A rental firm hires out floor-mounted six-axis handling robots to factories that stack pallets and feed machines for a season. Its units travel by lorry, are bolted down by local fitters and are run hard by people who don't own them. They get bumped, and then go to the next site. The robot must serve stations all the way round it. Damaged cabling must be replaceable with the arm standing. The joint positions must survive storage without mains power, and a fitter must be able to restore the zero positions without measuring instruments.

The halls are dusty and sometimes splashed. The control cabinet stands apart and is supplied separately. The maker is a machine builder with a foundry and a machining shop. At this volume it has no permanent moulds, and its plate cutter stops at 25 mm.

| Need | Target or limit |
|---|---|
| Payload | 160 kg, centred 300 mm ahead of the tool face |
| Reach, waist axis to wrist centre | 3,200 mm |
| Mass without cabinet | 1,050 kg at most |
| Height in home position | 2.6 m at most |
| Waist turn and forearm roll | a full turn each |
| Wrist bend | ±110° or more |
| Top speed | 90°/s for waist, shoulder and elbow; 120°/s for wrist axes |
| Repeatability | ±0.1 mm |
| Drive overhaul, axes averaging 5 rpm | after 5,000 h or more |
| Tool face | ISO 9409-1-125-6-M10 |
| Existing floor frames | eight M20 at (±320, ±240) and (±240, ±320) mm from the waist axis; 16 mm dowels at (−282, ±282), −x forward |
| Supply | 400 V three-phase, 11 kVA; two air lines to the wrist, 6 bar |
| Protection | IP54 |
| Volume | 200 a year |

**Design reasoning**

**Where the reach goes, and what it weighs on each joint**

I set the shoulder 300 mm ahead of the waist axis and 690 above the floor. The lower arm is 1,130 long. The forearm axis lies 285 above the elbow and runs 1,747 to the wrist, so elbow to wrist is √(285² + 1,747²) = 1,770. The reach is 300 + 1,130 + 1,770 = 3,200 mm. Two equal links of 1,450 would give the same reach but a home height of 2,597, just under the limit. With the shorter lower arm the highest point, a stop lug on the forearm, is at 2,277.

The tool face sits 245 ahead of the wrist centre, so the payload acts 545 ahead of it. That puts 160 × 9.81 × 0.545 = 855 N m on the bend axis. At the elbow the lever is 2.31 m and the payload gives 3.6 kN m. At the shoulder it is 3.44 m and 5.4 kN m. With the links' own weight I estimate 0.9 kN m at the bend, 5.5 at the elbow and up to 12 at the shoulder.

**Twelve kilonewton-metres at the shoulder**

A 48 N m servo through a 180:1 cycloidal reducer gives 0.8 × 48 × 180 = 6.9 kN m. That suits the elbow but not the shoulder. A counterweight giving 8 kN m on a 0.6 m lever would weigh about 1,360 kg, more than the whole robot may. A larger drive would need about 1.7 times the torque. I choose a gas spring of 38 to 46 kN in a slot through the arm's foot. Its pins are farthest apart with the arm nearly upright, and with the arm upright its lever is only 16 mm. With the arm level forward the lever is 176 mm, and 46 kN × 0.176 m = 8.1 kN m. In between it helps less. I estimate that the drive still has to hold 5.5 kN m in forward reach and 6.6 with the forearm folded back. Against 6.9 that is a thin margin.

**Six drives, two of them hollow**

Cycloidal reducers take shock and have little backlash, and their main bearings can be the joint bearings. They are rated for 6,000 h at 15 rpm. At 5 rpm they bear (15/5)^0.3 = 1.39 times the torque for the same life.

Cables looped outside the waist would be torn off on hire, so waist and roll have hollow reducers with the motor beside the axis. The waist has 109 and 25 teeth ahead of 37.3:1, in all 163:1. Its motor could give 4.55 kN m, but the reducer bears 3,140 × 1.39 = 4.4. Its peak is 7.8 kN m. On an estimated 3,900 kg m² at full stretch that means about 1 s to full speed. The roll has 96 and 30 teeth ahead of 37.5:1, so its 10 N m motor gives 0.8 × 10 × 120 = 960 N m. With the wrist bent square it has to hold about 900.

Shoulder and elbow motors sit on their axes. A bend motor on its axis would stand 355 mm out from the arm's centreline. Laid crosswise inside the wrist, with an 8 mm pitch belt to the reducer, it needs a cover that reaches only 230. Shafts from motors behind the elbow would fill the cable bore. The bend drive gives 0.8 × 10 × 121 = 968 N m against about 900. The last axis gives 0.8 × 6.4 × 93 = 476 N m. The brief centres the payload on this axis; 300 mm off centre would take 471, too near to promise.

The hand is carried on one side only. A fork would need a second bearing and would shut the side where the cables enter. The price is tilting on one reducer's bearings: I estimate 2.2 kN m in hard starts against 2.35 allowed. Waist and roll are as close, at 27 of 28 and 10 of 10.5. With the arm upright the waist could start much faster than at full stretch. By my estimate the shoulder's bearings then stay within their 18 kN m only if the controller takes 0.5 s or more to reach full speed, so I set 0.5 s as the waist's shortest ramp.

**A full turn, and still a stop**

A fixed pin against a fixed lug uses up part of the circle. On waist and roll one half of the stop is therefore a dog that swings aside, so the joint passes 180° both ways. On the waist the line of the blow passes 257 mm from the axis, so at peak torque the pin takes 7,840 / 0.257 = 30.5 kN. With that force in the middle of the overlap, 25 mm below its seat, the 30 mm pin is bent to about 290 MPa, so pin and dog are hardened 42CrMo4. Shoulder and elbow have polyurethane buffers, at about 14 and 27 MPa from the drives alone. The arm's weight can add to that, and what they may bear has to be settled with their maker.

These stops are meant for the drives' peak torque and a run-on at set-up speed. They can't absorb a loaded crash at full speed, which I estimate at 7 kJ on the waist. I therefore require of the separate cabinet safety-rated position limits that brake each axis ahead of its stop. They allow less speed the nearer the stop and act even if the motion program fails: the waist needs 7,000 / 7,840 = 0.9 rad, about 50°, to brake, and must still make its full turn. They have to be tested with full load at full speed before release. After such a crash the castings and reducer need inspection.

**Castings for 200 a year**

Sand casting suits the volume and gives hollow links with their seats in one piece. The base is cast iron. Turntable, lower arm, elbow, forearm hub, extension tube and tilt body are ductile iron, because they take the knocks and reversing loads. The wrist housing is A356: in iron the same shape would weigh 2.6 times as much, mostly more than a metre ahead of the elbow. Its wall is 10 mm; the lower arm's is 13 and the turntable's mostly 15. Cast faces carry 3 mm for machining and draft where they leave the mould. The seats are much thicker than the walls, so the foundry must feed or chill them.

A separate tube, 220 outside and 202 inside, makes up the forearm's length and keeps the wrist casting shorter. Even the full 10 kN m gives only 10 × 10⁶ / 302,000 = 33 MPa in it.

Gears and pinions are hobbed from 16MnCr5, hardened and ground. Flat covers are laser-cut S235; the belt's cover is cast in A356. The pointer for the last axis is cut from 25 mm plate, the cutter's limit. Motors, reducers, balancer, belt, bearings, seals and connectors are bought.

**Cables that a fitter can change**

All lines to the arm enter at the rear plate and rise through an 80 mm guard tube in the waist. Those that go on pass shoulder and elbow in a 35 mm conduit, and the wrist's go through a 52 mm tube in the roll axis. Rubber grips the lines at both ends of each twist. About 570 mm of free conduit bows out round the elbow. Grommets and conduit are slit and the plugs have split shells. The front grommet is reached through the wrist's service window, so no arm joint has to be opened.

One backup cell serves all six encoders and comes out with a side hatch. For zeroing, four joints take a gauge pin through reamed holes; roll and tool axis have engraved ticks.

**Building it**

The turntable is lowered on to the base with its reducer, which is screwed from below. Then come the waist motor, shoulder reducer, lower arm and shoulder motor. The balancer is pinned with the arm upright. The elbow arrives with both reducers and the hub. The tube follows, then the wrist, built on the bench. Harness and covers come last. Each reducer has a grease nipple and an outlet on opposite sides, so new grease drives out the old.

**Against the brief**

- Payload: not shown. The shoulder is tightest, at an estimated 6.6 of 6.9 kN m. Its torque with a cold balancer, and the close torques and tilting moments at waist, roll and bend, have to be worked out from the final weights, then tested with the harness fitted. If they come out too high, the shoulder needs a larger motor, since the balancer hardly helps near upright, and the others need longer ramps or larger drives.
- Reach: met, 3,200 mm. The extension tube is 452 long for this; one of 450 would leave the reach 2 mm short.
- Mass: missed. I estimate 1,200 kg without harness, about 14 % over, mostly in turntable, lower arm and base. Before release these three must lose 150 kg and the harness's weight; how thin their walls can go has to be worked out against the stop loads, and it may cost stiffness and so repeatability. The model still has these three castings at their full weight.
- Height: met, 2,277 mm of 2,600.
- Full turns: met, ±180° on both axes.
- Wrist bend: met, ±125° against ±110°.
- Top speed: met as joint speeds, 100°/s or more on the body axes against 90, and 140 or more at the wrist against 120. It isn't available with full load in the worst pose: at 90°/s the shoulder motor's 7.5 kW gives only 3.8 kN m. The buyer has to be asked whether it's needed there; if so, the motors of shoulder, elbow, roll and bend must be larger.
- Repeatability: to be tested.
- Overhaul: met by the reducers' rating, 6,000 h against 5,000; belt, seals and cables to be tested.
- Tool face: met, with the 80 mm pilot and six M10 on 125.
- Floor frames: met, with holes for the eight M20 and both dowels in the given places. A 27 kN m overturning moment pulls the worst anchor, 0.40 m from the axis, with 27 × 0.40 / 0.64 = 17 kN; what the frames can bear is still a question to the buyer.
- Supply: 400 V motors and both air lines are in place. The 11 kVA is to be tested, since the motors' ratings add up to 26.5 kW and can't all be used at once. The cabinet must cap their joint draw, and the cost in speed has to be worked out.
- IP54: to be tested. Drives and base have lip seals, O-rings and gaskets; the access and service plates have none, so the cables and plugs in the wrist must seal themselves and be ordered to IP54.
- Storage, zeroing and harness change: provided for; cell life and working time to be tested.
- Volume: suits sand moulds and cut plate, with no permanent moulds.
- Transport: not shown. The turntable has four M16 lifting threads; slinging and the folded pose have to be worked out.

design.py (build123d, millimetres) builds the pieces and their assembly, and ends with product, the parts list, where each made piece names the folder of its shop programs. Its other words: bodies: what moves as one, the first standing still; joins: how the copies of a body hold; joints: a tree, each at 0 in the pose drawn; loops: pins that close a linkage; couples: gears, screws, belts and cables; followers: pushed along until they touch; springs: their two ends; cables: drawn only; order: each copy with the way it comes from, and how far; show: about six seconds of the product at work; stands: false if it is held, hung or bolted down; mounted: what a wall, door or bench holds; pushed: stays until it is moved on; yearly: how many are made in a year; spec: the ratings, loads, sizes and flows of such a product; drives: what moves each axis; tools: tool points with their payload. Part 1 of 5:

FILE: design.py
"""Six-axis handling robot: 160 kg payload, 3200 mm reach. The arm points to -x, the harness side is -y, the motor side +y."""
import functools
import math
from bisect import bisect
from collections import namedtuple
from itertools import accumulate

from build123d import *


# ---------------------------------------------------------------- planes, patterns and kinds of machining


def level(z, x=0, y=0):
    """A plane that looks up."""
    return Plane((x, y, z), (1, 0, 0), (0, 0, 1))


def side(y, x=0, z=0):
    """A plane that looks to the harness side; x and z are drawn on it."""
    return Plane((x, y, z), (1, 0, 0), (0, -1, 0))


def front(x, y=0, z=0):
    """A plane that looks forward; -y and z are drawn on it."""
    return Plane((x, y, z), (0, -1, 0), (-1, 0, 0))


def rear(x, y=0, z=0):
    """A plane that looks backward; y and z are drawn on it."""
    return Plane((x, y, z), (0, 1, 0), (1, 0, 0))


def polar(r, angle, about=(0, 0)):
    return about[0] + r * math.cos(math.radians(angle)), about[1] + r * math.sin(math.radians(angle))


def ring(pcd, count, start=0):
    return [polar(pcd / 2, start + 360 * k / count) for k in range(count)]


def groups(pcd, count, step):
    """Three groups of holes, one between each two cranks of a reducer."""
    return [polar(pcd / 2, middle + step * (k - (count - 1) / 2)) for middle in (90, 210, 330) for k in range(count)]


def corners(u, v, about=(0, 0)):
    return [(about[0] + a * u / 2, about[1] + b * v / 2) for a in (-1, 1) for b in (-1, 1)]


def spots(plane, points):
    return [Plane(plane.from_local_coords(p), plane.x_dir, plane.z_dir) for p in points]


def raised(planes, by):
    return [p.offset(by) for p in planes]


def spun(plane, angle):
    return Plane(plane.location * Rot(0, 0, angle))


def radial_x(plane, centre):
    """The plane, turned so that its x points away from the axis of another."""
    return Plane(plane.origin, plane.origin.project_to_plane(centre) - centre.origin, plane.z_dir)


def flipped(planes):
    return [p.reverse() for p in planes]


CUTTER_R, FACE_MILL_R = 10, 25  # corner radii of milled flats
# Each plane looks out of the metal. Seat: a round face or bore, with a lead-in at its mouth (fine: it centres a drive, H7; bored: H7 from the boring head); Back: a ring face cut from behind;
# Groove: for a circlip in a bore; Oval: a band inside the outline round some circles; Flat: a rectangle; Spot: a flat-bottomed drilling; Tick: an engraved line along x; Holes: drilled, and tapped or reamed.
Seat = namedtuple("Seat", "floor d inner height lead fine bored", defaults=[0, False, False])
Back = namedtuple("Back", "floor d inner height")
Groove = namedtuple("Groove", "floor d inner height")
Oval = namedtuple("Oval", "floor circles band height")
Flat = namedtuple("Flat", "floor w h height r", defaults=[CUTTER_R])
Spot = namedtuple("Spot", "floors d height")
Tick = namedtuple("Tick", "floor length")
Holes = namedtuple("Holes", "mouths d depth thread reamed pitch", defaults=[0, False, 0])

PITCH = {3: 0.5, 4: 0.7, 5: 0.8, 6: 1, 8: 1.25, 10: 1.5, 12: 1.75, 16: 2, 20: 2.5}
TAP_DRILL = {3: 2.5, 4: 3.3, 5: 4.2, 6: 5, 8: 6.8, 10: 8.5, 12: 10.2, 16: 14, 20: 17.5}
CLEAR = {3: 3.4, 4: 4.5, 5: 5.5, 6: 6.6, 8: 9, 10: 11, 12: 13.5, 16: 17.5}
HEAD = {3: 5.5, 4: 7, 5: 8.5, 6: 10, 8: 13, 10: 16, 12: 18, 16: 24}
KEY_AF = {3: 2.5, 4: 3, 5: 4, 6: 5, 8: 6, 10: 8, 12: 10, 16: 14}
WASHER = {6: (6.4, 12, 1.6), 10: (10.5, 20, 2)}  # ISO 7089
STOCK = 3  # machining stock on castings
PLAY, REDUCER_PLAY, SPIGOT_PLAY = 0.04, 0.05, 0.06  # come off the diameter of a small pilot or pin, a reducer's pilots, a casting's spigot
TIGHT, SLIP = 0.03, 0.02  # a pressed pin is this much larger than its hole; the seat of a floating bearing ring is this much larger than the ring
PORT_D, PORT_PITCH, PORT_THREAD = 10, 1, 11  # each reducer has its nipple on one side and its outlet on the other, so that new grease drives the old through it
GREASE_WAY = 2  # depth of the recess that leads from a carrier's bore to a port
GASKET_T, COVER_GASKET_T, SQUEEZED = 0.5, 1, 0.8  # gaskets under flanges and under covers, and what is left of them when tight
GASKET_GAP, COVER_GAP = SQUEEZED * GASKET_T, SQUEEZED * COVER_GASKET_T
GROMMET_T, GROMMET_GAP = 12, 10  # rubber that grips and seals the harness, free and squeezed
LEAD = 1  # lead-in of each seat
DOWEL_D, DOWEL_L = 10, 20
DIAMOND, DIAMOND_SHANK, DIAMOND_HEAD = (8, 14), DOWEL_D + 0.02, DOWEL_D - SLIP  # beside a pilot a dowel only sets the angle, so its head is cut to a diamond with two narrow lands
TICK = 0.6  # depth of an engraved line
ZERO_PIN = 10  # at zero a gauge pin passes through a reamed hole in one link into its fellow in the next (J1, J2, J3, J5), or two ticks line up (J4, J6)


def tapped(mouths, d, thread, tight=False):
    """tight: the drill stops early, ahead of a grease room."""
    return Holes(mouths, d, thread + math.ceil(2 * PITCH[d] if tight else 3 * PITCH[d]), thread)


def ports(mouths, depth):
    return Holes(mouths, PORT_D, depth, PORT_THREAD, pitch=PORT_PITCH)


def reamed(mouths, d, depth):
    return Holes(mouths, d, depth, reamed=True)


def dowel_holes(mouths):
    return reamed(mouths, DOWEL_D, DOWEL_L / 2 + 2)


# The controller's safe position limits brake each axis from full speed ahead of its stop. A stop holds the drive's peak torque and a run-on at set-up speed; it can't take up a crash at full speed.
# The stops of J1 and J4 are swinging dogs, each of one piece with its post, on a shoulder screw that is sunk in its casting.
# Radii of tail and nose, from pivot to post, thickness, the post with its height and root radius, the screw's shoulder and how deep that is sunk, swing to each side
Dog = namedtuple("Dog", "tail nose arm thick post height root pivot sunk swing")
J1_DOG, J4_DOG = Dog(24, 24, 90, 30, 32, 80, 4, 25, 30, 27), Dog(17, 12, 36, 16, 18, 34, 2, 20, 24, 39)
DOG_SKIM = 0.1  # a dog is milled this much thinner, so that its screw can't clamp it
SHOULDER_SCREW = {25: (20, 27, 36, 16), 20: (16, 22, 30, 14)}  # ISO 7379, by shoulder: thread, its length, head, its height


def pivot_seat(dog, face):
    """The bore that carries the shoulder of a dog's screw, and the thread below it"""
    floor, (thread, length, *_) = face.offset(-dog.sunk), SHOULDER_SCREW[dog.pivot]
    return [Seat(floor, dog.pivot, 0, dog.sunk, LEAD / 2, bored=True), tapped([floor], thread, length + 2 * PITCH[thread], tight=True)]


# ---------------------------------------------------------------- axes

J2_X, J2_Z = -300, 690
LOWER_ARM = 1130
ELBOW_RISE = 285
FOREARM = 1747
HAND = 245
J3_Z = J2_Z + LOWER_ARM
J4_Z = J3_Z + ELBOW_RISE
J5_X = J2_X - FOREARM
AXES = ("J1", "J2", "J3", "J4", "J5", "J6")
RANGE = dict(zip(AXES, ([-180, 180], [-60, 90], [-150, 80], [-180, 180], [-125, 125], [-360, 360])))
AT_J2, AT_J3, AT_J5 = Pos(J2_X, 0, J2_Z), Pos(J2_X, 0, J3_Z), Pos(J5_X, 0, J4_Z)

# ---------------------------------------------------------------- drives

# Cycloidal reducers; seat: from the output face to the face of the case's flange; pin: the dowel in the output face; face_ring: the bore of the O-ring there.
# In N m: rated, for 6000 h at 15 rpm; peak, at each start and stop; moment, the tilting that the main bearings bear (twice that in an emergency stop).
# race: the width of a main bearing, as a part of the length
Reducer = namedtuple("Reducer", "length body flange seat thick pcd count screw out bore outputs pin face_ring ratio rated peak moment bearings kg race clock", defaults=[0.13, 180])
BALLS, ROLLERS, WIDE_RACE = "angular contact ball", "taper roller", 0.17
J1_RV = Reducer(138, 370, 440, 110, 22, 410, 16, 12, 320, 132, {12: ring(280, 18, 10)}, polar(140, 0), 246, 37.3, 3140, 7840, 28000, ROLLERS, 80, WIDE_RACE)
J2_RV = Reducer(140, 322, 370, 78, 28, 346, 24, 12, 280, 52, {12: groups(240, 7, 9.5), 16: groups(196, 2, 22)}, polar(120, 30), 60, 180, 6000, 15000, 18000, ROLLERS, 75)
J3_RV = Reducer(137, 284, 330, 85, 26, 308, 16, 12, 252, 52, {10: groups(228, 6, 13), 16: groups(172, 2, 22)}, polar(114, 30), 142, 180, 4900, 12250, 11000, BALLS, 57)
J4_RV = Reducer(124, 226, 268, 96, 20, 247, 16, 10, 184, 78, {12: ring(152, 12, 15)}, polar(76, 30), 126, 37.5, 1470, 3680, 10500, ROLLERS, 35, WIDE_RACE)
J5_RV = Reducer(66, 172, 210, 43, 16, 192, 16, 8, 148, 32, {8: ring(118, 12, 15)}, polar(59, 30), 96, 121, 1000, 2500, 2350, BALLS, 11)
J6_RV = Reducer(76, 154, 190, 57, 20, 172, 12, 8, 130, 32, {8: ring(102, 12, 15)}, polar(51, 30), 40, 93, 780, 1960, 2150, BALLS, 9, clock=270)  # its dowel stands below, away from both grease ports
PILOT = 4  # each carrier sits this deep in its link
CASE_FROM, CASE_TO = 6, 0.9  # the case begins 6 behind the output face and ends at this part of the length
CARRIER_GAP, CARRIER_SIDE = 2, 4  # behind and beside a carrier that turns over a milled floor

# Servo motors: frame, lengths of stator and brake, encoder cap, pilot and the O-ring round it, screws, shaft with its step, key, plugs, rated torque
Motor = namedtuple("Motor", "frame stator brake cap_d cap pilot face_ring pcd screw flange shaft step_d step length key end_screw plugs torque kg")
LARGE = Motor(180, 190, 100, 84, 55, 114.3, 122, 200, 12, 18, 35, 40, 64, 113, (10, 8, 40), 8, (34, 26), 35, 30)
LONG = LARGE._replace(stator=225, torque=48, kg=35)  # the same frame with a longer stack, for the two axes that lift
MIDDLE = Motor(130, 120, 45, 90, 30, 110, 116, 145, 8, 12, 22, 25, 14, 48, (6, 6, 28), 6, (24, 16), 10, 10)
SMALL = Motor(110, 110, 42, 70, 24, 95, 100, 130, 8, 12, 19, 22, 8, 45, (6, 6, 28), 6, (24, 16), 6.4, 7)
MOTOR_PILOT = 6
KEY_DEPTH = {10: 5, 6: 3.5}  # in the shaft, DIN 6885

# Spur stages ahead of the two hollow reducers
Stage = namedtuple("Stage", "module gear pinion width pinion_length bore bearing flange pcd screw angle")
J1_STAGE = Stage(2.5, 109, 25, 28, 56, 100, (120, 150, 16), 190, 170, 8, 52)
J4_STAGE = Stage(2, 96, 30, 18, 35, 64, (75, 95, 10), 128, 110, 6, 22)
BACKLASH = 0.12
GEAR_SHOULDER = 2
GEAR_PILOT = 4
END_ROOM = 1  # behind the bearing of a centre gear, so that the reducer's flange seats first
WASHER_T, LARGE_WASHER_D, SMALL_WASHER_D = 6, 44, 30  # hardened washers on the shaft ends


def centres(stage):
    return stage.module * (stage.gear + stage.pinion) / 2


def case_holes(rv, at):
    return spots(at.offset(-rv.seat), ring(rv.pcd, rv.count, 180 / rv.count))


def case_pin(rv, at):
    return spots(at.offset(-rv.seat), [polar(rv.pcd / 2, rv.clock)])[0]


def case_depth(rv):
    return round(CASE_TO * rv.length) + 2


def carrier_pin(rv, at):
    return spots(at, [rv.pin])[0]


def output_holes(rv, at, size, web):
    return spots(at.offset(web), rv.outputs[size])


def motor_holes(motor, at):
    return spots(at.reverse(), ring(motor.pcd, 4, 45))


def case_seat(rv, at, height, thread):
    """Face, pilot bore, dowel hole and tapped holes for a reducer's case."""
    depth = case_depth(rv)
    return [Seat(at.offset(-rv.seat), rv.flange + 2, rv.body - 10, height), Seat(at.offset(-depth), rv.body, rv.body - 22, depth - rv.seat, LEAD, fine=True),
            dowel_holes([case_pin(rv, at)]), tapped(case_holes(rv, at), rv.screw, thread)]


def carrier_floor(rv, at, inner):
    """The floor behind a carrier, milled to its depth from the seat of the case."""
    depth = rv.length + CARRIER_GAP
    return Seat(at.offset(-depth), rv.out + 2 * CARRIER_SIDE, inner, depth - case_depth(rv) + STOCK + 1)


def carrier_seat(rv, at, face, height, inner, web):
    """Face, pilot recess, dowel hole and screw holes for a reducer's carrier."""
    return [Seat(at.reverse().offset(PILOT), face, rv.out - 10, height), Seat(at.reverse(), rv.out, inner, PILOT, LEAD, fine=True),
            dowel_holes([carrier_pin(rv, at).reverse()]), *[Holes(output_holes(rv, at, size, web), CLEAR[size], web + 1) for size in rv.outputs]]


def grease_way(rv, at, inner=0):
    """A shallow recess inside the O-ring of a reducer's output face."""
    return Seat(at.offset(GREASE_WAY).reverse(), rv.face_ring - 4, inner, GREASE_WAY)


def motor_seat(motor, at, thread, tight=False):
    face = at.reverse()
    return [Flat(face, motor.frame + 16, motor.frame + 16, 6), Seat(face.offset(-8), motor.pilot, motor.pilot - 22, 8, LEAD, fine=True), tapped(motor_holes(motor, at), motor.screw, thread, tight)]


# ---------------------------------------------------------------- base (origin: J1 on the floor)

FOOT, FOOT_R, FOOT_LOW, FOOT_TOP, PAD_TOP, PAD, MID_PAD = 720, 90, 8, 32, 40, 178, 148
ANCHORS = corners(640, 480) + corners(480, 640)  # for M20 anchors
ANCHOR_SEATS = spots(level(PAD_TOP - 2), ANCHORS)
FOOT_DOWELS = [(-282, -282), (-282, 282)]
CONE = [(311, FOOT_LOW), (310, 60), (245, 198), (244, 240)]
CONE_ROOM, DECK_BLEND = [(295, -30), (295, 54), (232, 192), (196, 177)], 8  # the deck runs at its full thickness into the rim, which takes the arm's tilting moment
BASE_TOP, BASE_BORE, RING_SPIGOT = 237, 92, 392
BOX = [(120, 192), (315, 192), (350, 243), (466, 243)]
BOX_TOP, BOX_END, BOX_WALL = 205, 460, 18
HATCH_Y, HATCH_W, HATCH_H, HATCH_Z = 358, 246, 130, 75
J1_AT = Plane((0, 0, 205), (*polar(1, J1_STAGE.angle), 0), (0, 0, -1))
J1_WEB = 25
J1_TUBE_D, J1_TUBE_BORE, J1_TUBE_FLANGE, J1_TUBE_LENGTH = 90, 80, 136, 248
TUBE_FLANGE_T = 8
DECK_UNDER = J1_AT.offset(J1_WEB)
J1_TUBE_HOLES = spots(DECK_UNDER, ring(116, 4, 45))
EARTH = spots(DECK_UNDER, [polar(100, J1_STAGE.angle)])
HANGER_X, HANGER_Z, HANGER_BORE, HANGER_W, HANGER_STUD = 268, 100, 84, 2 * GROMMET_T, 9  # the clamp that holds the harness ahead of its twist
J1_OUTLET = DECK_UNDER.shift_origin((0, 100, DECK_UNDER.origin.Z))  # takes a drain hose through the side hatch
HANGER_AT = level(BOX_TOP - BOX_WALL, HANGER_X).reverse()
RING_D, RING_TOP, RING_SCALLOP, RING_PCD, RING_SCREWS = 480, 278, 260, 452, 18
RING_PLAY = 0.3  # its lip seal bears 0.4 off centre
J1_SEAL = (J1_RV.body, 400, 14)
RING_HOLES = spots(level(BASE_TOP), ring(RING_PCD, RING_SCREWS))
STOP_R, STOP_PIN_D, STOP_PIN_L, STOP_PIN_IN = 276, 30, 96, 50
DOG_X, DOG_Z, DOG_BOSS = STOP_R + J1_DOG.arm, 211, 25
DOG_FACE, PIVOT_BOSS = level(DOG_Z, DOG_X), (30, 58)  # radius and length of the boss under the box's roof
SKID_FACE, SKID = level(DOG_Z, STOP_R + 2), (36, 110)  # the dog's nose slides on this pad, and bears on it when the post is struck
J1_ZERO = (315, -18)
BOTTOM_D, BOTTOM_T, BOTTOM_FACE, BOTTOM_SCREWS = 620, 2, level(FOOT_LOW + STOCK).reverse(), ring(605, 12, 15)  # the plate that closes the base
REAR_FACE = rear(BOX_END, 0, (BOX_TOP + FOOT_LOW) / 2)
REAR_PLATE = (476, 194)
REAR_SCREWS = [(u, v) for u in (-229, -76, 76, 229) for v in (-88, 88)] + [(-229, 0), (229, 0)]
HATCH_FACE = side(HATCH_Y, 0, HATCH_Z).reverse()
HATCH_WINDOW = (HATCH_W - 46, HATCH_H - 44)
HATCH_SCREWS = corners(HATCH_W - 22, HATCH_H - 22)
PLATE_T = 3

BASE_CUTS = [
    *[Flat(p, PAD + 24, PAD + 24, 6) for p in spots(level(0).reverse(), corners(FOOT - PAD, FOOT - PAD))],
    *[Flat(p, *size, 6) for p, size in zip(spots(level(0).reverse(), [(-340, 0), (340, 0), (0, 340), (0, -340)]), [(64, 170), (64, 170), (170, 64), (170, 64)])],
    Seat(BOTTOM_FACE, BOTTOM_D + 4, 2 * CONE_ROOM[0][0] - 10, BOTTOM_FACE.origin.Z + STOCK),
    Seat(DECK_UNDER, 316, BASE_BORE - 12, 6),
    Seat(level(BASE_TOP), 500, RING_SPIGOT - 16, 6),
    Seat(level(BASE_TOP - 8), RING_SPIGOT, RING_SPIGOT - 22, 8, LEAD),
    *carrier_seat(J1_RV, J1_AT, 376, 6, BASE_BORE - 12, J1_WEB), grease_way(J1_RV, J1_AT, BASE_BORE - 12),
    Seat(J1_AT.reverse().offset(-J1_WEB - 1), BASE_BORE, BASE_BORE - 22, J1_WEB + 1),
    Seat(DOG_FACE, 2 * J1_DOG.tail + 16, 0, 6), Flat(SKID_FACE, SKID[0] + 12, SKID[1] + 12, 6), *pivot_seat(J1_DOG, DOG_FACE),
    Flat(REAR_FACE, 510, 222, 8),
    Flat(HATCH_FACE, HATCH_W + 30, HATCH_H + 30, 8),
    Holes(ANCHOR_SEATS, 24, PAD_TOP),
    reamed(spots(level(PAD_TOP), FOOT_DOWELS), 16, PAD_TOP + 2), reamed([level(BOX_TOP, *J1_ZERO)], ZERO_PIN, 10),
    tapped(RING_HOLES, 12, 26), tapped(J1_TUBE_HOLES + EARTH, 6, 13), tapped([HANGER_AT], 8, HANGER_STUD + 2),
    tapped(spots(REAR_FACE, REAR_SCREWS) + spots(HATCH_FACE, HATCH_SCREWS), 6, 12), tapped(spots(BOTTOM_FACE, BOTTOM_SCREWS), 5, 9), ports([J1_OUTLET], J1_WEB),
]

SEAL_FLOOR = RING_TOP - J1_SEAL[2] - 1
RING_CUTS = [
    Seat(level(BASE_TOP).reverse(), RING_D + 16, RING_SPIGOT - RING_PLAY, 10),
    Seat(level(RING_TOP), RING_D + 8, J1_SEAL[1] - 16, 6), Seat(level(SEAL_FLOOR), J1_SEAL[1], J1_SEAL[1] - 40, RING_TOP - SEAL_FLOOR, LEAD),
    *[Seat(p, 34, 0, RING_TOP - RING_SCALLOP + 1) for p in raised(RING_HOLES, RING_SCALLOP - BASE_TOP)],
    Holes(raised(RING_HOLES, RING_SCALLOP - BASE_TOP), CLEAR[12], RING_SCALLOP - BASE_TOP + 2),
]

# ---------------------------------------------------------------- turntable (origin: J1 on the floor)

DISC_R, DISC_LOW, DISC_TOP, DECK_R, DECK_TOP, WALL = 305, 295, 360, 235, 398, 15
J1_GEAR_Z = 354
J1_BEARING_Z = J1_GEAR_Z + J1_STAGE.width + GEAR_SHOULDER
GEAR_ROOF, J1_BEARING_FLOOR = J1_BEARING_Z + 2, J1_BEARING_Z + J1_STAGE.bearing[2] + END_ROOM
CROWN_R, CROWN_TOP = 92, 423
J1_TUBE_SEAL, J1_TUBE_SEAL_AT = (J1_TUBE_D, 110, 12), level(CROWN_TOP - 7).reverse()
# Grommets: diameter, the bore of the ring that squeezes it, its screws and their size
Grommet = namedtuple("Grommet", "d bore screws screw")
J1_GROMMET, J1_GROMMET_FACE = Grommet(140, 88, ring(124, 4, 15), 6), level(CROWN_TOP)
J1_MOTOR = level(472, *polar(centres(J1_STAGE), J1_STAGE.angle)).reverse()
J2_CLOCK = 30
J2_AT, J2_MOTOR = spun(side(-42, J2_X, J2_Z), J2_CLOCK), Plane((J2_X, 145, J2_Z), (1, 0, 0), (0, -1, 0))
UPRIGHT_R, UPRIGHT_FACE, UPRIGHT_BACK, BELL_R, BELL_BACK, RIB_BACK = 208, -6, 95, 162, 134, 165
UPRIGHT = [(-100, 342), (-100, J2_Z), (-440, 600), (-444, 535), (-338, 342)]
SHELF_Z, RIBS_X, UPRIGHT_WINDOW = 520, (-195, -290), (-248, 436)
BACK_WINDOW = (46, 458, 44, 104)
J2_LUG_R, J2_LUG_W, J2_LUG_Y = 263, 48, (-5, 94)
J2_LUG_GUSSET, J2_LUG_HOLE = [(-236, -96), (-200, -62), (-140, -128), (-150, -140)], (-196, -103)
# Buffers of hard polyurethane on a steel back: length along the axis, thickness, and the pitch of their two screws. At the drive's peak torque those of J2 bear 14 MPa, those of J3 27
Buffer = namedtuple("Buffer", "length thick pitch")
J2_BUFFER, J3_BUFFER = Buffer(98, 20, 60), Buffer(50, 25, 26)
BUFFER_W, BUFFER_BACK, BUFFER_SCREW = 50, 4, 6
J2_BUFFER_R, J2_BUFFER_Y = J2_LUG_R - BUFFER_W / 2, sum(J2_LUG_Y) / 2
J2_BLOCK_ANGLE, J2_BLOCK_HALF, J2_BLOCK_R, J2_BLOCK_FACE = 97, 5, (213, 280), 95  # the block on the arm: both its faces point to the axis
ZERO_LUG_Z, ZERO_LUG_T = DISC_LOW + 6, 18
LIFT_LUGS, LIFT_LUG, LIFT_Y = [(-118, 332), (118, 332)], 58, 350
BRACKET_Y, BRACKET_T = -310, 20
BRACKET = [(-148, 340, 3), (198, 340, 3), (191, 666, 10), (130, 452, 222), (-140, 440, 10)]
BALANCER_Y, EYE_W, PIN_D = -175, 70, 40
REAR_PIN = (259, 555)
EAR = [(180, 474, 10), (222, 472, 8), (272, 470, -32), (*REAR_PIN, 52), (272, 640, -32), (222, 644, 8), (180, 642, 10)]
EAR_OUT, EAR_T = 101, 40
BRIDGE = [(-110, 2), (-55, 2), (110, -108), (208, -108), (208, -62), (120, -62), (-16, 30), (-110, 48)]
BRIDGE_TOP, BRIDGE_H = 688, 56
BRIDGE_PADS = spots(level(BRIDGE_TOP + 5), [(48, -40), (166, -85)])
POST = [(58, -56), (112, -104), (206, -104), (206, -66), (120, -66), (74, -32)]
HARNESS_FACE = side(-356, 24, 472)
HARNESS_PLATE = (176, 78)
HARNESS_SCREWS = corners(150, 56)
J1_NIPPLE, J2_NIPPLE = level(DECK_TOP, -20, 125), side(BELL_BACK, J2_X, J2_Z + 124).reverse()
STOP_PIN_FACE = level(DISC_LOW, -STOP_R).reverse()


def radial(r, angle, y, about=(0, 0)):
    """A plane that looks away from an axis which lies across the robot; its x runs along that axis."""
    (x, z), (u, w) = polar(r, angle, about), polar(1, angle)
    return Plane((x, y, z), (0, 1, 0), (u, 0, w))


def tangential(r, angle, y, way, about=(0, 0)):
    """A plane that looks round that axis, anticlockwise for way 1."""
    return radial(0, angle + 90 * way, y, polar(r, angle, about))


def buffer_holes(buffer, faces):
    return [p for face in faces for p in spots(face, [(way * buffer.pitch / 2, 0) for way in (-1, 1)])]


J2_TOUCH = [J2_BLOCK_ANGLE - J2_BLOCK_HALF + RANGE["J2"][0] - 1, J2_BLOCK_ANGLE + J2_BLOCK_HALF + RANGE["J2"][1] + 1]  # where the block's faces meet the buffers
J2_LUG_FACES = [tangential(J2_BUFFER_R, angle, J2_BUFFER_Y, way, (J2_X, J2_Z)).offset(-J2_BUFFER.thick) for angle, way in zip(J2_TOUCH, (1, -1))]

TURNTABLE_CUTS = [
    *case_seat(J1_RV, J1_AT, 22, 24),
    Seat(STOP_PIN_FACE, 58, 0, 6), reamed([STOP_PIN_FACE], STOP_PIN_D, STOP_PIN_IN),
    Seat(level(J1_BEARING_FLOOR).reverse(), J1_STAGE.bearing[1] + SLIP, 88, J1_BEARING_FLOOR - GEAR_ROOF, LEAD, fine=True),
    Seat(J1_TUBE_SEAL_AT, J1_TUBE_SEAL[1], 88, J1_TUBE_SEAL_AT.origin.Z - J1_BEARING_FLOOR, LEAD),
    *motor_seat(LARGE, J1_MOTOR, 24),
    *case_seat(J2_RV, J2_AT, 46, 26)[:-1], Holes(case_holes(J2_RV, J2_AT), 12, 62, 26),
    *motor_seat(LONG, J2_MOTOR, 20, tight=True),
    Flat(HARNESS_FACE, HARNESS_PLATE[0] + 20, HARNESS_PLATE[1] + 20, 6), tapped(spots(HARNESS_FACE, HARNESS_SCREWS), 6, 12),
    reamed([side(BALANCER_Y - EAR_OUT, *REAR_PIN)], PIN_D, 2 * EAR_OUT + 2),
    Holes([front(REAR_PIN[0] + EAR[3][2], BALANCER_Y - EAR_OUT + EAR_T / 2, REAR_PIN[1]).reverse()], 10, 42, 37),
    tapped(spots(side(-LIFT_Y), LIFT_LUGS) + flipped(spots(side(LIFT_Y), LIFT_LUGS)), 16, 30),
    tapped(buffer_holes(J2_BUFFER, J2_LUG_FACES), BUFFER_SCREW, 14), ports([J1_NIPPLE, J2_NIPPLE], 24), tapped(spots(J1_GROMMET_FACE, J1_GROMMET.screws), J1_GROMMET.screw, 11), tapped(BRIDGE_PADS, 8, 14),
    tapped(spots(side(J2_LUG_Y[0], J2_X, J2_Z), [J2_LUG_HOLE]), 10, 16),
    reamed([level(ZERO_LUG_Z + ZERO_LUG_T, *J1_ZERO)], ZERO_PIN, ZERO_LUG_T + 2), reamed([radial(UPRIGHT_R, J2_BLOCK_ANGLE, J2_BUFFER_Y, (J2_X, J2_Z))], ZERO_PIN, 10),
]

# ---------------------------------------------------------------- lower arm (origin: J2)

FRONT_PIN, NOSE_R, HEAD_R, ARM_WALL = (-178, 22), 76, 163, 13
ARM_OUT, ARM_IN, ARM_PARTING, ARM_EDGE = -290, -110, -160, 14
ARM = [(*FRONT_PIN, NOSE_R), (-150, 195, 213), (763, 715, -700), (0, LOWER_ARM, HEAD_R), (-692, 345, -500)]
CHEEK_IN, FLANGE_OUT, FLANGE_IN, FOOT_FACE, FLANGE_R = -255, -71, -45, -10, 186
FORK = [(230, 330), (-196, 200), (-217, 138), (-237, 40), (-237, -2), (-330, -30), (-330, -210), (230, -210)]
FLANGE = [(0, 0, FLANGE_R - 2), (44, 262, 14), (-170, 262, 14)]
HAUNCH_OUT, HAUNCH_R, HAUNCH_FROM, HAUNCH_TO = -114, 134, 50, 200  # the beam runs on as a flat box behind the cheek, down to the flange's screws
HAUNCH_ROOM = [(-198, 80), (-150, 86), (-105, 122), (-40, 150), (30, 152), (66, 142), (38, 262), (38, 300), (-160, 250)]
HAUNCH_POST, HAUNCH_BLEND = [(76, 190), (76, 420), (48, 400), (26, 330), (26, 250)], 48  # the rear corner, where the beam passes its load to the box
KIDNEY = [(-76, 52, 28), (6, 142, 18), (-48, 94, 62), (-132, 98, 9), (-178, 22, -73)]
J2_ARM_AT, J2_WEB, J2_WEB_BORE = spun(side(J2_AT.origin.Y), J2_CLOCK), 26, 162
J3_AT, J3_WEB, HEAD_FACE = side(-135), 28, -96
J3_ARM_AT = side(J3_AT.origin.Y, 0, LOWER_ARM)
RECESS_R, RECESS_CHORD, RECESS_FLOOR, SLOPE = 143, -122, -165, (-70, 115)
J3_ZERO = (-180, 86)
HEAD_EAR = (J3_ZERO[0], LOWER_ARM + J3_ZERO[1])
ARROW, ARM_ARROWS = (136, 36, 2), [(-50, 855), (-57, 410)]  # pads that show which way an axis turns
HEAD_PAD = 3
ACCESS, ACCESS_SCREWS = (102, 130), corners(82, 110)
ACCESS_FACES = [side(ARM_OUT - 1, -4, 747), side(ARM_IN + 1, -60, 695).reverse()]
WINDOW, WINDOW_AT = (108, 140), (-62, 308)
LOW_PLATE_FACE = side(ARM_OUT + 10, WINDOW_AT[0], 252)
HIGH_PLATE_FACE = side(RECESS_FLOOR, 0, LOWER_ARM - 80)
CONDUIT_PLATE_W, CONDUIT_SCREWS = 76, [(-27, 0), (27, 0)]
J3_BLOCK_ANGLE, J3_BLOCK_HALF, J3_BUFFER_R, J3_BLOCK_BAR = 260, 17, 211, BUFFER_W  # the faces of both buffers point to the axis
J3_BLOCK_R, J3_BLOCK_END = (along + back for along, back in zip(polar(J3_BUFFER_R, J3_BLOCK_HALF), polar(J3_BUFFER.thick, J3_BLOCK_HALF - 90)))
J3_BLOCK_FACE = Plane(radial(J3_BLOCK_R, J3_BLOCK_ANGLE, ARM_IN + STOCK, (0, LOWER_ARM)).origin, radial(0, J3_BLOCK_ANGLE + 90, 0).z_dir, (0, 1, 0))  # its y points away from J3
J3_BLOCK_PAD, J3_BLOCK_DOWEL, J3_BLOCK_DOWELS = (90, 54), (12, 40), [(-18, -12), (18, -12)]  # the dowels take the blow
J3_BLOCK_PLAY = 0.05  # the block slips over its two dowels
PIN_HEAD, PIN_HEAD_T = 86, 6
PIN_FACE = side(ARM_OUT + 3, *FRONT_PIN)
PIN_SCREWS, PIN_JACKS = ring(66, 2, 45), ring(66, 2, 105)  # two screws hold the pin, two jack it out
CLAMP_PAD = side(ARM_OUT - 4, 22, 347)
J3_NIPPLE = side(RECESS_FLOOR - HEAD_PAD, 48, LOWER_ARM + 30)

ARM_CUTS = [
    *carrier_seat(J2_RV, J2_ARM_AT, J2_RV.body + 8, -J2_AT.origin.Y + FOOT_FACE, J2_WEB_BORE - 12, J2_WEB),
    Back(J2_ARM_AT.offset(J2_WEB), 260, J2_WEB_BORE - 12, 6),
    *carrier_seat(J3_RV, J3_ARM_AT, J3_RV.body + 8, -J3_AT.origin.Y + HEAD_FACE, 0, J3_WEB), grease_way(J3_RV, J3_ARM_AT),
    *[Seat(p, HEAD[size] + 4, 0, HEAD_PAD + 4) for size in J3_RV.outputs for p in output_holes(J3_RV, J3_ARM_AT, size, J3_WEB)],
    *[Flat(p, ACCESS[0] + 22, ACCESS[1] + 22, 6) for p in ACCESS_FACES],
    tapped([s for p in ACCESS_FACES for s in spots(p, ACCESS_SCREWS)], 6, 17),
    Flat(LOW_PLATE_FACE.shift_origin(LOW_PLATE_FACE.from_local_coords((0, 8))), WINDOW[0] - 8, 56, 12), tapped(spots(LOW_PLATE_FACE, CONDUIT_SCREWS), 6, 12),
    tapped(spots(HIGH_PLATE_FACE, CONDUIT_SCREWS), 6, 12),
    Flat(J3_BLOCK_FACE, J3_BLOCK_PAD[0] + 16, J3_BLOCK_PAD[1] + 12, 6), tapped([J3_BLOCK_FACE], 16, 26),
    reamed(spots(J3_BLOCK_FACE, J3_BLOCK_DOWELS), J3_BLOCK_DOWEL[0] - TIGHT, J3_BLOCK_DOWEL[1] / 2 + 2),
    Seat(PIN_FACE, PIN_HEAD + 2, 0, 6), reamed([PIN_FACE], PIN_D, 196), tapped(spots(PIN_FACE, PIN_SCREWS), 6, 14),
    tapped(spots(CLAMP_PAD, [(0, -22), (0, 22)]), 6, 9), ports([J3_NIPPLE], J3_WEB + HEAD_PAD + 2),
    reamed([side(ARM_PARTING - 3, *HEAD_EAR)], ZERO_PIN, 26), reamed([radial(J2_BLOCK_R[1], J2_BLOCK_ANGLE, J2_BUFFER_Y)], ZERO_PIN, J2_BLOCK_R[1] - J2_BLOCK_R[0] + 2),
]

# ---------------------------------------------------------------- elbow housing (origin: J3)

ELBOW_R, ELBOW_FACE, DISH_R, DISH_FLOOR = 180, -92, 172, 22
J3_MOTOR = Plane((0, 50, 0), (-1, 0, 0), (0, -1, 0))
DRUM_R, DRUM_REAR, DRUM_FRONT = 140, -182, -294
J4_AT = front(-360, 0, ELBOW_RISE)
J4_MOTOR_Y, J4_MOTOR_Z = polar(centres(J4_STAGE), J4_STAGE.angle, (0, ELBOW_RISE))
J4_MOTOR = Plane((-168, J4_MOTOR_Y, J4_MOTOR_Z), (0, -1, 0), (-1, 0, 0))
J4_GEAR_X = -216
J4_BEARING_X = J4_GEAR_X + J4_STAGE.width + GEAR_SHOULDER
J4_BEARING_FLOOR = J4_BEARING_X + J4_STAGE.bearing[2] + END_ROOM
J4_TUBE_D, J4_TUBE_BORE, J4_TUBE_FLANGE, J4_TUBE_LENGTH, J4_TUBE_PCD = 60, 52, 96, 224, 80  # the bore passes the plugs of J5 and J6, which need 46
J4_TUBE_FACE = rear(J4_MOTOR.origin.X, 0, ELBOW_RISE)
J4_TUBE_HOLES = spots(J4_TUBE_FACE, ring(J4_TUBE_PCD, 3, 180))
J4_GROMMET = Grommet(J4_TUBE_FLANGE, 56, ring(J4_TUBE_PCD, 3, 0), 5)
NECK, NECK_OUT, NECK_IN = [(0, 0, ELBOW_R - 1), (-186, 222, 6), (-262, 150, 6)], -52, 46
NECK_POCKET = [(-40, 60), (-50, 176), (-200, 214), (-250, 146), (-150, -64)]
J3_LUG_R, J3_LUG_W, J3_LUG_Y = J3_BUFFER_R + BUFFER_W / 2, 46, (-105, -44)
J3_TOUCH = [J3_BLOCK_ANGLE + J3_BLOCK_HALF - RANGE["J3"][0] + 2, J3_BLOCK_ANGLE - J3_BLOCK_HALF - RANGE["J3"][1] - 2]  # the faces of the two stop lugs
CLIP_FACE = side(-114, -62, 236)
CLIP_TILT, CLIP_SCREWS = -30, [(-17, -8), (17, -8)]
CLIP_AT = CLIP_FACE.rotated((0, -CLIP_TILT, 0))
J4_DOG_R = 194  # low enough that the dog's nose clears the cast marks on the hub by 3 mm
J4_DOG_FACE = front(DRUM_FRONT, 0, ELBOW_RISE - J4_DOG_R)
J4_DOG_PAD, J4_PIVOT_BOSS = 104, (19, 72)
J4_DOG_STOP, J4_DOG_STOP_IN, J4_DOG_STOP_AT = (16, 40), 26, 26  # the pins on which the dog ends, how deep they sit, and how far along its flank
J4_DOG_FLANK = math.degrees(math.asin((J4_DOG.tail - J4_DOG.nose) / J4_DOG.arm)) - J4_DOG.swing
J4_DOG_STOPS = [(way * x, y) for x, y in [polar(J4_DOG.tail + J4_DOG_STOP[0] / 2 + 0.05, J4_DOG_FLANK, polar(J4_DOG_STOP_AT, 90 + J4_DOG_FLANK))] for way in (-1, 1)]
ELBOW_PADS = [side(-DRUM_R - 2, -224, ELBOW_RISE + dz) for dz in (30, -30)] + [level(ELBOW_RISE + DRUM_R + 4, -250, y) for y in (-42, 42)]
J4_NIPPLE, J4_VENT = (Plane((-230, *polar(r, angle, (0, ELBOW_RISE))), (1, 0, 0), (0, *polar(1, angle))) for r, angle in ((DRUM_R + 2, -22.5), (DRUM_R + 48, 22.5)))
J4_MARK_R, J4_MARK_W = DRUM_R + 2, 20
ELBOW_MARK = side(-J4_MARK_R, DRUM_FRONT + 14, ELBOW_RISE)
J3_OUTLET = side(DISH_FLOOR, 0, -118).reverse()

ELBOW_CUTS = [
    *case_seat(J3_RV, J3_AT, 46, 24), *motor_seat(LONG, J3_MOTOR, 24),
    Seat(front(DRUM_FRONT, 0, ELBOW_RISE), 2 * DRUM_R + 16, J4_RV.flange - 12, 6), Flat(J4_DOG_FACE, J4_DOG_PAD + 24, 112, 6),
    *case_seat(J4_RV, J4_AT, 30, 19),
    Seat(front(J4_BEARING_FLOOR, 0, ELBOW_RISE), J4_STAGE.bearing[1] + SLIP, J4_TUBE_D - 10, J4_STAGE.bearing[2], LEAD, fine=True),
    *motor_seat(MIDDLE, J4_MOTOR, 16),
    Seat(J4_TUBE_FACE, J4_TUBE_FLANGE + 12, 0, 6), Seat(J4_TUBE_FACE.offset(-18), J4_TUBE_D + 0.1, 0, 18), tapped(J4_TUBE_HOLES, 5, 9),
    Flat(CLIP_FACE, 84, 76, 6), tapped(spots(CLIP_AT, CLIP_SCREWS), 6, 12), *pivot_seat(J4_DOG, J4_DOG_FACE),
    reamed(spots(J4_DOG_FACE, J4_DOG_STOPS), J4_DOG_STOP[0] - TIGHT, J4_DOG_STOP_IN + 1),
    tapped([s for p in ELBOW_PADS for s in spots(p, [(-13, 0), (13, 0)])], 6, 8), ports([J4_NIPPLE], 44), ports([J4_VENT], 30), ports([J3_OUTLET], 20),
    Tick(ELBOW_MARK, 34), reamed([side(J3_LUG_Y[0], *J3_ZERO)], ZERO_PIN, 16),
]

# ---------------------------------------------------------------- forearm hub and extension tube (z forward, y up)

HUB_AT = AT_J3 * J4_AT.location
HUB_SKIRT, HUB_WEB, HUB_END, HUB_BORE = -64, 20, 30, J4_TUBE_D + 2 * STOCK
TUBE_D, TUBE_BORE, TUBE_L, TUBE_FLANGE, TUBE_FLANGE_REAR, TUBE_FLANGE_FRONT = 220, 202, 452, 294, 18, 22
SPIGOT_D, SPIGOT_L, TUBE_NECK = 214, 5, 228
TUBE_SCREWS, TUBE_DOWEL = ring(262, 16, 11.25), [polar(131, 90)]
TUBE_AT = HUB_AT * Pos(0, 0, HUB_END)
J4_TUBE_SEAL = (J4_TUBE_D, 80, 8)
J4_LUG_W, J4_LUG_R = 16, J4_DOG_R - 22
HUB_MARK, HUB_ARROW = Plane((J4_MARK_R, 0, HUB_SKIRT + 28), (0, 0, 1), (1, 0, 0)), (100, 28)
J4_OUTLET, J4_DRAIN_R = side(-TUBE_FLANGE / 2, 0, HUB_WEB / 2 + 1), 53  # a cross hole joins it to the grease way

HUB_CUTS = [
    Seat(level(HUB_SKIRT).reverse(), 2 * DRUM_R + 12, J4_RV.body - 4, 6),
    *carrier_seat(J4_RV, level(0), J4_RV.body + 10, -HUB_SKIRT - PILOT + 1, HUB_BORE - 10, HUB_WEB), grease_way(J4_RV, level(0), HUB_BORE - 10),
    Seat(level(HUB_END), TUBE_FLANGE + 16, SPIGOT_D - 16, 6), Seat(level(HUB_END - 8), SPIGOT_D, SPIGOT_D - 22, 8, LEAD, fine=True),
    Seat(level(HUB_WEB), SPIGOT_D - 20, HUB_BORE - 10, 6), Seat(level(HUB_WEB - 9), J4_TUBE_SEAL[1], HUB_BORE - 10, 9, LEAD),
    tapped(spots(level(HUB_END), TUBE_SCREWS), 10, 21), dowel_holes(spots(level(HUB_END), TUBE_DOWEL)),
    ports([J4_OUTLET], TUBE_FLANGE / 2 - J4_DRAIN_R + 2), Holes([level(GREASE_WAY, 0, -J4_DRAIN_R).reverse()], 8, J4_OUTLET.origin.Z - GREASE_WAY), Tick(HUB_MARK, 58),
]
TUBE_CUTS = [
    Holes(spots(level(TUBE_FLANGE_REAR), TUBE_SCREWS), CLEAR[10], TUBE_FLANGE_REAR + 1),
    Holes(spots(level(TUBE_L), TUBE_SCREWS), 10, TUBE_FLANGE_FRONT + 5, TUBE_FLANGE_FRONT + 3),
    dowel_holes(flipped(spots(level(0), TUBE_DOWEL)) + spots(level(TUBE_L), TUBE_DOWEL)),
]

# ---------------------------------------------------------------- wrist housing and oval cover (origin: J5)

WRIST_END = FOREARM + J4_AT.origin.X - HUB_END - TUBE_L
WRIST_FLANGE_T, WRIST_WALL = 20, 10
WRIST_ROWS = [(120, -158, 60, -103, 103, 4), (300, -163, 98, -112, 112, 3.5), (400, -158, 104, -112, 112, 3.2), (490, -143, 101, -104, 104, 2.7),
              (580, -119, 98, -97, 97, 2.3), (660, -103, 97, -95, 95, 2.1), (770, -104, 104, -103, 103, 2), (890, -111, 111, -111, 111, 2)]
SCOOP = [(110, -119), (165, -98), (230, -46), (300, 12), (370, 66), (440, 106), (480, 122)]
COVER_Y, COVER_R, COVER_END_R, COVER_L, COVER_RIM, COVER_T, COVER_H, COVER_WALL = -186, 108, 98, 290, 22, 9, 43, 5
COVER_FACE = side(COVER_Y)
COVER_SCREWS = [(-97, 0), (COVER_L + 87, 0)] + [(x, way * round(97 - x / 29, 1)) for x in (0, 123, 246) for way in (-1, 1)]
SIDE_IN = -119
J5_AT = side(-80).reverse()
BELT_FLOOR, BELT_CENTRES = side(-160), 264
J5_MOTOR = side(BELT_FLOOR.origin.Y, BELT_CENTRES)
MOTOR_PLATE_T, MOTOR_PLATE_SCREWS, MOTOR_WINDOW = 8, corners(164, 26, (BELT_CENTRES + 4, 0)), MIDDLE.frame + 7  # the plate laps the motor's window all round
MOTOR_PLATE = [(BELT_CENTRES + x, z, 24) for x, z in ((76, 0), (51, 51), (-51, 51), (-68, 0), (-51, -51), (51, -51))]
POCKET, POCKET_FLOOR = [(246, 0, 82), (350, 0, 82)], -149
POCKET_BEAD, POCKET_BEAD_R = [(310, -22), (425, 64), (462, 68), (520, 100)], 10  # the inner edge of a bead behind the pocket's rim, which carries the twist of J4 round the opening
# One bore, made in the set-up of the reducer's seat, takes both bearings of the input shaft, their circlip and the seal
J5_BEARING, J5_INPUT_SEAL, INPUT_BOSS_D, INPUT_PASSAGE = (25, 42, 9), (30, 42, 5), 64, 36

CIRCLIP_T, CIRCLIP_W, CIRCLIP_LUG, CIRCLIP_GAP, CIRCLIP_EYE, CIRCLIP_GROOVE = 1.75, 4.1, 5.9, 7.1, 2.5, (44.5, 1.85)  # DIN 472 for a 42 bore
INPUT_SHOULDER = BELT_FLOOR.offset(MIDDLE.step).reverse()
INPUT_BOSS_FACE, CIRCLIP_FACE = INPUT_SHOULDER.reverse().offset(4), INPUT_SHOULDER.offset(2 * J5_BEARING[2])
J5_FLOOR = carrier_floor(J5_RV, J5_AT, INPUT_PASSAGE - 12)
SERVICE_FACE = side(-164, 473)
SERVICE = [(-55, -50, 16), (55, -36, 16), (55, 36, 16), (-55, 50, 16)]
SERVICE_SCREWS = [(x, z) for x, z, _ in SERVICE]
WRIST_FACE = rear(WRIST_END)
BULKHEAD, WRIST_RIM = rear(570).reverse(), 80  # it holds the harness behind the twist of J4, within reach of the service window; the bore of the rib behind the flange
WRIST_RIBS = (-33, 33)
J5_ZERO_R, J5_ZERO_PIN, J5_ZERO_TAB = 116, 6, (-135, -123)
CLAMP_FACE, CLAMP_SCREWS = side(-96, 142).reverse(), [(0, -16), (0, 16)]
WRIST_BOSSES = [level(116, 385, -18), level(-116, 385, -18).reverse()]
J5_NIPPLE = level(COVER_R, 0, -145)
COVER_RIM_FACE = [(0, 0, COVER_R + 4), (COVER_L, 0, COVER_END_R + 4)]

WRIST_CUTS = [
    *case_seat(J5_RV._replace(flange=2 * COVER_R + 6), J5_AT, 8, 21),
    Oval(COVER_FACE, COVER_RIM_FACE, COVER_RIM + 10, 6),
    J5_FLOOR, Seat(INPUT_SHOULDER, J5_BEARING[1], 0, J5_FLOOR.floor.origin.Y - INPUT_SHOULDER.origin.Y, LEAD / 2, bored=True), Groove(CIRCLIP_FACE, CIRCLIP_GROOVE[0], INPUT_PASSAGE, CIRCLIP_GROOVE[1]),
    Seat(INPUT_SHOULDER.offset(-5), INPUT_PASSAGE, 0, 5), Seat(INPUT_BOSS_FACE, INPUT_BOSS_D + 10, 0, 6),
    Oval(BELT_FLOOR, [(x, z, r + 2) for x, z, r in MOTOR_PLATE], 24, 6), Flat(spots(BELT_FLOOR, [(BELT_CENTRES + 4, 0)])[0], 164, 86, 6),
    Flat(SERVICE_FACE.shift_origin(SERVICE_FACE.from_local_coords((14, 0))), 176, 170, 6),
    Seat(WRIST_FACE, TUBE_FLANGE + 16, SPIGOT_D - 22, 6), Seat(WRIST_FACE.offset(-7), SPIGOT_D, SPIGOT_D - 22, 7, LEAD),
    Back(front(WRIST_END - WRIST_FLANGE_T), TUBE_FLANGE + 16, TUBE_NECK + 6, 6),
    reamed([side(J5_ZERO_TAB[0], -J5_ZERO_R)], J5_ZERO_PIN, J5_ZERO_TAB[1] - J5_ZERO_TAB[0] + 2),
    tapped(spots(COVER_FACE, COVER_SCREWS), 5, 13), tapped(spots(SERVICE_FACE, SERVICE_SCREWS), 5, 11),
    Holes(spots(BELT_FLOOR, MOTOR_PLATE_SCREWS), 6, 15, 13),
    Holes(spots(front(WRIST_END - WRIST_FLANGE_T), TUBE_SCREWS), CLEAR[10], WRIST_FLANGE_T + 1),
    dowel_holes(flipped(spots(front(WRIST_END), TUBE_DOWEL))), Holes(spots(BULKHEAD, J4_GROMMET.screws), J4_GROMMET.screw, WRIST_WALL + 4, WRIST_WALL + 2),
    Flat(CLAMP_FACE, 36, 60, 6), tapped(spots(CLAMP_FACE, CLAMP_SCREWS), 5, 11), Holes(WRIST_BOSSES, 8, 19, 17), ports([J5_NIPPLE], 32),
]
COVER_CUTS = [
    Oval(COVER_FACE.reverse(), COVER_RIM_FACE, COVER_RIM + 16, 6),
    Spot(spots(COVER_FACE.offset(COVER_T - 4), COVER_SCREWS), 10, 5), Holes(spots(COVER_FACE.offset(COVER_T - 4), COVER_SCREWS), CLEAR[5], COVER_T),
]

# ---------------------------------------------------------------- tilt body and tool flange (origin: J5)

TILT_HUB_R, TILT_HUB_FACE, J5_WEB, BARREL_R, BARREL_REAR = 98, -62, 10, 95, -56
BARREL_BLEND = 10  # where the barrel's rear runs into the hub
TOOL_FLANGE_D, TOOL_FLANGE_T = 170, 25
J6_AT = front(-HAND + TOOL_FLANGE_T)
J6_MOTOR = Plane((-92, 0, 0), (0, 0, -1), (-1, 0, 0))
TILT_COVER_R, TILT_COVER_CHORD = 103, BARREL_REAR + BARREL_BLEND + 1
TILT_COVER_FACE = side(TILT_HUB_FACE).reverse()
TILT_COVER_SCREWS = [polar(85, a) for a in (-110, -62, 62, 110)]
J6_NIPPLE, J6_VENT = side(BARREL_R, -146).reverse(), level(BARREL_R, -146)
J5_OUTLET, J5_DRAIN_R = level(-TILT_HUB_R, 0, (J5_AT.origin.Y + TILT_HUB_FACE) / 2).reverse(), 38  # a cross hole joins it to the grease way
TILT_SLOPE, TILT_SLOPE_HOLES = Plane((-113, 80, 0), (0, 0, 1), (5, 6, 0)), [(-26, 0), (26, 0)]  # for a clip of the tool's leads
TOOL_PILOT, TOOL_RIM, TOOL_PCD, TOOL_SCREW_SEAT = 80, 160, 125, 15  # ISO 9409-1-125-6-M10: a tool centres in the H7 bore or on the h8 rim
TOOL_PILOT_DEPTH = 8
TOOL_STEP, TOOL_RIM_R = TOOL_FLANGE_T - TOOL_PILOT_DEPTH, (TOOL_RIM - PLAY) / 2
J6_OUTLET = level(TOOL_STEP)

TILT_CUTS = [
    *carrier_seat(J5_RV, J5_AT, 2 * TILT_HUB_R + 8, 14, 0, J5_WEB), grease_way(J5_RV, J5_AT),
    Spot(output_holes(J5_RV, J5_AT, 8, J5_WEB), 15, 12),
    *case_seat(J6_RV._replace(flange=2 * BARREL_R + 10), J6_AT, 6, 15), carrier_floor(J6_RV, J6_AT, SMALL.pilot - 16), tapped(spots(TILT_SLOPE, TILT_SLOPE_HOLES), 5, 8),
    Flat(J6_MOTOR.reverse(), SMALL.frame + 10, SMALL.frame + 10, 6, FACE_MILL_R), *motor_seat(SMALL, J6_MOTOR, 15)[1:],
    tapped(spots(TILT_COVER_FACE, TILT_COVER_SCREWS), 5, 10), ports([J6_NIPPLE, J6_VENT], 34), reamed([side(-BARREL_R, -J5_ZERO_R)], J5_ZERO_PIN, 10),
    ports([J5_OUTLET], TILT_HUB_R - J5_DRAIN_R + 2), Holes([side(J5_AT.origin.Y + GREASE_WAY, 0, -J5_DRAIN_R)], 8, J5_OUTLET.origin.Y - J5_AT.origin.Y - GREASE_WAY),
]
TOOL_FLANGE_CUTS = [
    Spot(output_holes(J6_RV, level(0), 8, TOOL_SCREW_SEAT), 15, TOOL_FLANGE_T - TOOL_SCREW_SEAT),
    Holes(output_holes(J6_RV, level(0), 8, TOOL_SCREW_SEAT), CLEAR[8], TOOL_SCREW_SEAT + 1),
    tapped(spots(level(TOOL_FLANGE_T), ring(TOOL_PCD, 6, 0)), 10, 15), dowel_holes(spots(level(TOOL_FLANGE_T), [polar(TOOL_PCD / 2, 90)])),
    dowel_holes([carrier_pin(J6_RV, level(0)).reverse()]), ports([J6_OUTLET], J6_OUTLET.origin.Z + 1),
    Tick(Plane((TOOL_FLANGE_D / 2, 0, (TOOL_FLANGE_T - PILOT) / 2), (0, 0, 1), (1, 0, 0)), TOOL_FLANGE_T + PILOT + 4),
]

# ---------------------------------------------------------------- balancer, pins and stops

EYE_R, EYE_NECK, COLLAR = 46, (58, 85), 12
FRONT_PIN_AT = AT_J2 * Pos(FRONT_PIN[0], BALANCER_Y, FRONT_PIN[1])
BALANCER_LINE = FRONT_PIN_AT.position - Vector(REAR_PIN[0], BALANCER_Y, REAR_PIN[1])
BALANCER_L = BALANCER_LINE.length
BALANCER_AT = Plane((REAR_PIN[0], BALANCER_Y, REAR_PIN[1]), (BALANCER_LINE.Z, 0, -BALANCER_LINE.X), BALANCER_LINE)
BARREL_D, BARREL_FROM, BELLOWS_R, BELLOWS_T, CUFF = 105, 305, (36, 48), 2, 20
BARREL_BORE, ROD_D, GLAND = 84, 45, 24
FRONT_PIN_L, SET_SCREW_L, PIN_FLAT = 190, 25, 2
FRONT_PIN_CUTS = [Holes(spots(level(PIN_HEAD_T), PIN_SCREWS), CLEAR[6], PIN_HEAD_T + 1), Holes(spots(level(PIN_HEAD_T), PIN_JACKS), 5, PIN_HEAD_T + 4, PIN_HEAD_T + 2)]
REAR_PIN_CUTS = [Flat(Plane((PIN_D / 2 - PIN_FLAT, 0, -EAR_T / 2), (0, 1, 0), (1, 0, 0)), 50, 2 * CUTTER_R + 2, 4), tapped([level(0), level(-2 * EAR_OUT).reverse()], 16, 20)]
J3_BLOCK_ENDS = [Plane((way * J3_BLOCK_END, 0, J3_BLOCK_BAR / 2), (0, 0, 1), (*polar(1, 90 - way * (90 + J3_BLOCK_HALF)), 0)) for way in (1, -1)]
J3_BLOCK_SEAT = level(J3_BLOCK_BAR - 17)
J3_BLOCK_CUTS = [Spot([J3_BLOCK_SEAT], 26, 17), Holes([J3_BLOCK_SEAT], CLEAR[16], J3_BLOCK_SEAT.origin.Z + 1), tapped(buffer_holes(J3_BUFFER, J3_BLOCK_ENDS), BUFFER_SCREW, 10),
                 reamed(flipped(spots(level(0), J3_BLOCK_DOWELS)), J3_BLOCK_DOWEL[0] + J3_BLOCK_PLAY, J3_BLOCK_DOWEL[1] / 2 + 2)]
ZERO_R, ZERO_W, ZERO_H, ZERO_FOOT = (J6_RV.body / 2 + 0.5, J6_RV.flange / 2), 64, 25, 10  # 8 short of the tool flange: the thickest plate that the laser cuts
ZERO_X = J6_RV.pcd / 2
ZERO_SCREWS = [(x - ZERO_X, y) for x, y in (polar(ZERO_X, way * 180 / J6_RV.count) for way in (1, -1))]
ZERO_BLOCK_CUTS = [*[Flat(level(ZERO_FOOT, -3, way * 28), 46, 36, ZERO_H) for way in (-1, 1)], Tick(level(ZERO_H), 28), Holes(spots(level(ZERO_FOOT), ZERO_SCREWS), 8.4, ZERO_FOOT + 1)]
SHOULDER_CAP_T, SHOULDER_CAP_SCREWS = 8, ring(130, 3, 90)
J2_OUTLET = level(SHOULDER_CAP_T)
SHOULDER_CAP_CUTS = [ports([J2_OUTLET], PORT_THREAD + 2)]
J2_RV = J2_RV._replace(outputs={**J2_RV.outputs, 6: SHOULDER_CAP_SCREWS})

# ---------------------------------------------------------------- inside the wrist and the gear rooms

GEAR_SCREWS, SLEEVE_THREAD, PINION_LEAD = 8, 13, 0.5
BELT_PITCH, BELT_W, BELT_LAND, BELT_BACK = 8, 20, 0.69, 1.9  # HTD 8M
PULLEY_TEETH, PULLEY_L, PULLEY_NOSE, PULLEY_FLANGE_T = 34, 35, 10, 1.5

# ---------------------------------------------------------------- sockets, clips and the board

SOCKETS = {"Power socket": (140, (-110, 0)), "Encoder socket": (93, (-20, -26)), "Tool socket": (80, (70, -32))}  # sizes 24B, 10B and 6B
REAR_FITTINGS, FITTING_THREAD, FITTING_HOLE = [(168, 36), (168, -42)], 14, 16.5
SERVICE_FITTINGS, SIGNAL_AT, SIGNAL_HOLES = [(-28, 25), (-28, -25)], (24, 0), 29
BOARD, BOARD_T, BOARD_HOLES = (60, 120), 1.6, (52, 112)
BOARD_R, BOARD_HOLE_D = 2, 3.2
CELL_PEGS, CELL_PEG_D = [(-7, 23.25), (-19, -23.25)], 2.65
BOARD_PLUGS = [(14, 15 * k - 37.5) for k in range(6)]
STANDOFF_D, STANDOFF_L = 4.2, 12
CLINCH_NUT, CLINCH_STUD = (5.4, 0.9, 7.9, 2), (6, 15)  # shank and body of the M4 nut; thread and length of the stud
EARTH_STUD = (-170, 60)
NIPPLE_THREAD, PLUG_L, CLAMP_H = 5.5, 8, 26
IN_CLAMP = {"J6 power": 4, "J6 encoder": -5}
CONDUIT_D, CLIP_REACH, CLIP_HEIGHT, CLIP_LEGS, BEND_R = 35, 29, 20.3, 2.2, 4
Bent = namedtuple("Bent", "width start bend angle tab")
LOWER_PLATE, CLIP_BRACKET = Bent(CONDUIT_PLATE_W, -14, 22, 30, 96), Bent(56, -22, 28, 90, 80)


def tab_face(bent):
    """The outer face of a bent plate's tab, from where the bend ends."""
    normal = Vector(0, *polar(1, 90 - bent.angle))
    return Plane(Vector(0, bent.bend, -BEND_R) + normal * (BEND_R + PLATE_T), (1, 0, 0), normal)


UPPER_CLIP = level(PLATE_T, CLIP_REACH, -55)
